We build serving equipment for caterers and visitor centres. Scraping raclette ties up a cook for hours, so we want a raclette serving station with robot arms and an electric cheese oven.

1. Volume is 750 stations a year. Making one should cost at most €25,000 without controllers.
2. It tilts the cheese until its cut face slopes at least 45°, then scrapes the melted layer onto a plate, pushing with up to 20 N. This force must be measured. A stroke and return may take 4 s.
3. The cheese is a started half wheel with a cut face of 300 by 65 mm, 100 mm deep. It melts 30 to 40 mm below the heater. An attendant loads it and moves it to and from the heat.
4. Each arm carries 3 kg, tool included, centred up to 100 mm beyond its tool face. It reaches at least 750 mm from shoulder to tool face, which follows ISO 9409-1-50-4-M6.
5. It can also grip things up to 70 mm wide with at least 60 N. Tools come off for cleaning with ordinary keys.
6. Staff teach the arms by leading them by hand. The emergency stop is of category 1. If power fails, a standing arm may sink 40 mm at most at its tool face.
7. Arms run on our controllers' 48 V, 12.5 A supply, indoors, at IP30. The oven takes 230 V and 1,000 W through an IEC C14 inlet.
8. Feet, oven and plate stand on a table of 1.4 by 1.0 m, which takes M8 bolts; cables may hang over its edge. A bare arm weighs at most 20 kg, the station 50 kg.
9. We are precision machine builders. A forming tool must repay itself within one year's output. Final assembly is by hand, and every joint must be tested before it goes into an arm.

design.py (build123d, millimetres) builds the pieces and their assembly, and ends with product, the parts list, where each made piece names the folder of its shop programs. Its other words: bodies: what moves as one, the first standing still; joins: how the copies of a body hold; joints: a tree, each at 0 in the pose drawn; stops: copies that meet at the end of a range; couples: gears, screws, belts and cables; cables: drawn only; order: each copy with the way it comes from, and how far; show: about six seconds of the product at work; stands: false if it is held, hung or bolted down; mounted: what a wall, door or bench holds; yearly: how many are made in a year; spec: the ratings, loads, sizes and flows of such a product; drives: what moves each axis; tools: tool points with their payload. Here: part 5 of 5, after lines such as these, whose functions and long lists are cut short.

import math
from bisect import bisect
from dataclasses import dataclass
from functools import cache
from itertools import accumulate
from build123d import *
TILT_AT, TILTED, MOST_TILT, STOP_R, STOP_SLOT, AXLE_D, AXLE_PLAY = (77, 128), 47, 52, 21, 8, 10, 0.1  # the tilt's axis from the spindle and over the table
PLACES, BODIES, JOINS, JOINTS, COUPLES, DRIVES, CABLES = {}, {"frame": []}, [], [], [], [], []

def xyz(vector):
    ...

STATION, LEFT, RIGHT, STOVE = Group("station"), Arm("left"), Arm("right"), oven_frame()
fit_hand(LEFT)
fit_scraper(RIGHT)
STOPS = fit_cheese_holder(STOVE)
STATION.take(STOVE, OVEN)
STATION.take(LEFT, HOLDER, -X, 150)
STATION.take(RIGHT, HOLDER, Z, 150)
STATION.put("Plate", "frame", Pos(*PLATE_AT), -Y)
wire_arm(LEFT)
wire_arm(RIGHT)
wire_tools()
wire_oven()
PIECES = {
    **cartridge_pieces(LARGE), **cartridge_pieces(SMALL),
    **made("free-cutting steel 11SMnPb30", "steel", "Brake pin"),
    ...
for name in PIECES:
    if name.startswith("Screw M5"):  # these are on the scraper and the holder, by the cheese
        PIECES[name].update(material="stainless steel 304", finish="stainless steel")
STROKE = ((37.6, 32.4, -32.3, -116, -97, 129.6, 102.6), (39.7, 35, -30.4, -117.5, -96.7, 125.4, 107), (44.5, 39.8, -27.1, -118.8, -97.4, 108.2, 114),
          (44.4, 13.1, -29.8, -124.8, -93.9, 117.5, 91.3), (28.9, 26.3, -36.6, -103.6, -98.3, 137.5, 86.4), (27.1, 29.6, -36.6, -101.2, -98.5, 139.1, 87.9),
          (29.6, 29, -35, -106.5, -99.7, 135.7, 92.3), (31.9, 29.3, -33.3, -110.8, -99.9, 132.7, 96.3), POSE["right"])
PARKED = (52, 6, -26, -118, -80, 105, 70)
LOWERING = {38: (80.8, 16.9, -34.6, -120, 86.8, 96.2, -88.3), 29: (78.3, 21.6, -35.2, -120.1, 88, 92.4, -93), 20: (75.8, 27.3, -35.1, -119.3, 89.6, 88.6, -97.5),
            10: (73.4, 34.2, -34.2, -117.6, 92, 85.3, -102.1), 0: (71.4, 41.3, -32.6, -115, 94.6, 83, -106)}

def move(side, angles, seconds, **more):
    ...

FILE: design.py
product = {
    "name": "Two-arm raclette serving station",
    "yearly": 750,
    "pieces": PIECES, "bodies": BODIES, "joins": JOINS, "joints": JOINTS, "stops": STOPS, "couples": COUPLES, "drives": DRIVES,
    "tools": [{"on": arm.tool_flange, "at": xyz(arm.flange.position), "payload_kg": 3} for arm in (LEFT, RIGHT)],
    # Each arm's controller, in its own case, gives 48 V, 12.5 A at most, and the data bus to the arm socket, and takes up what the motors give back. It must also guard the joints' travel with a safety-rated function, as they have no hard stops. The base board fuses the 48 V,
    # and passes it through the stop relay to the harness; it makes 5 V, 0.2 A for the two lights, and passes the network, the enabling socket and the stop's first channel on to the controller.
    # The stop is of category 1: its first channel has the motors halt the arm within 0.3 s; its second opens the relay after 0.7 s, and the pins fall into standing stars.
    # If the supply fails, each board sees its 48 V sag and brakes its motor, whose current keeps the board and the magnet alive until the rotor is slow.
    # The harness runs from joint board to joint board. Each makes its own 12, 5 and 3.3 V, drives its motor (48 V; 9 A peak on axes 1 to 4, 2.3 A on 5 to 7) by the motor lead
    # and its brake magnet (0.48 A for 0.1 s, then pulsed down to 0.1 A) by the brake lead, reads each encoder ring from its own face, and the torque gauge by its lead.
    # The board of axis 7 also reads the keys, both channels of the enabling switch, the guiding button and the mode key, each on its own line, and feeds the tool socket
    # (48 V, through a 1 A fuse). The hand board drives the hand's motor (48 V, 0.4 A). The scraper's amplifier feeds its gauge and sends to the sensor box, which takes 5 V, 0.1 A by USB.
    # The oven takes 230 V, 4.3 A: inlet with fuse, two-pole switch, cut-out, element; earth to the stud in the welded hood, to which the element is bolted.
    "cables": CABLES,
    "order": STATION.steps,
    "show": [*(move("right", angles, seconds) for angles, seconds in zip((*STROKE, *STROKE[:3], PARKED), (0.2, 0.2, 0.3, 0.5, 0.6, 0.3, 0.2, 0.2, 0.2, 0.2, 0.2, 0.3, 0.8))),
             *(move("left", angles, 0.3, tilt=tilt - TILTED) for tilt, angles in LOWERING.items()), {"move": {"pinion": 120}, "seconds": 0.5}],
    "stands": False, "mounted": [LEFT.foot, RIGHT.foot, "Pivot skid-1", "Column skid-1", "Plate-1"],  # the plate only lies on the table
    # Two arms of 18 kg and a hand of 0.7; the scraper and the oven are estimated at 7 kg. Volts and watts are the oven's.
    "spec": {"grams": 43700, "volts": 230, "watts": 1000, "ip": 30, "hot": {"Heating element-1": 700}, "mates": [[arm.tool_flange, "PCD 50"] for arm in (LEFT, RIGHT)]},
}
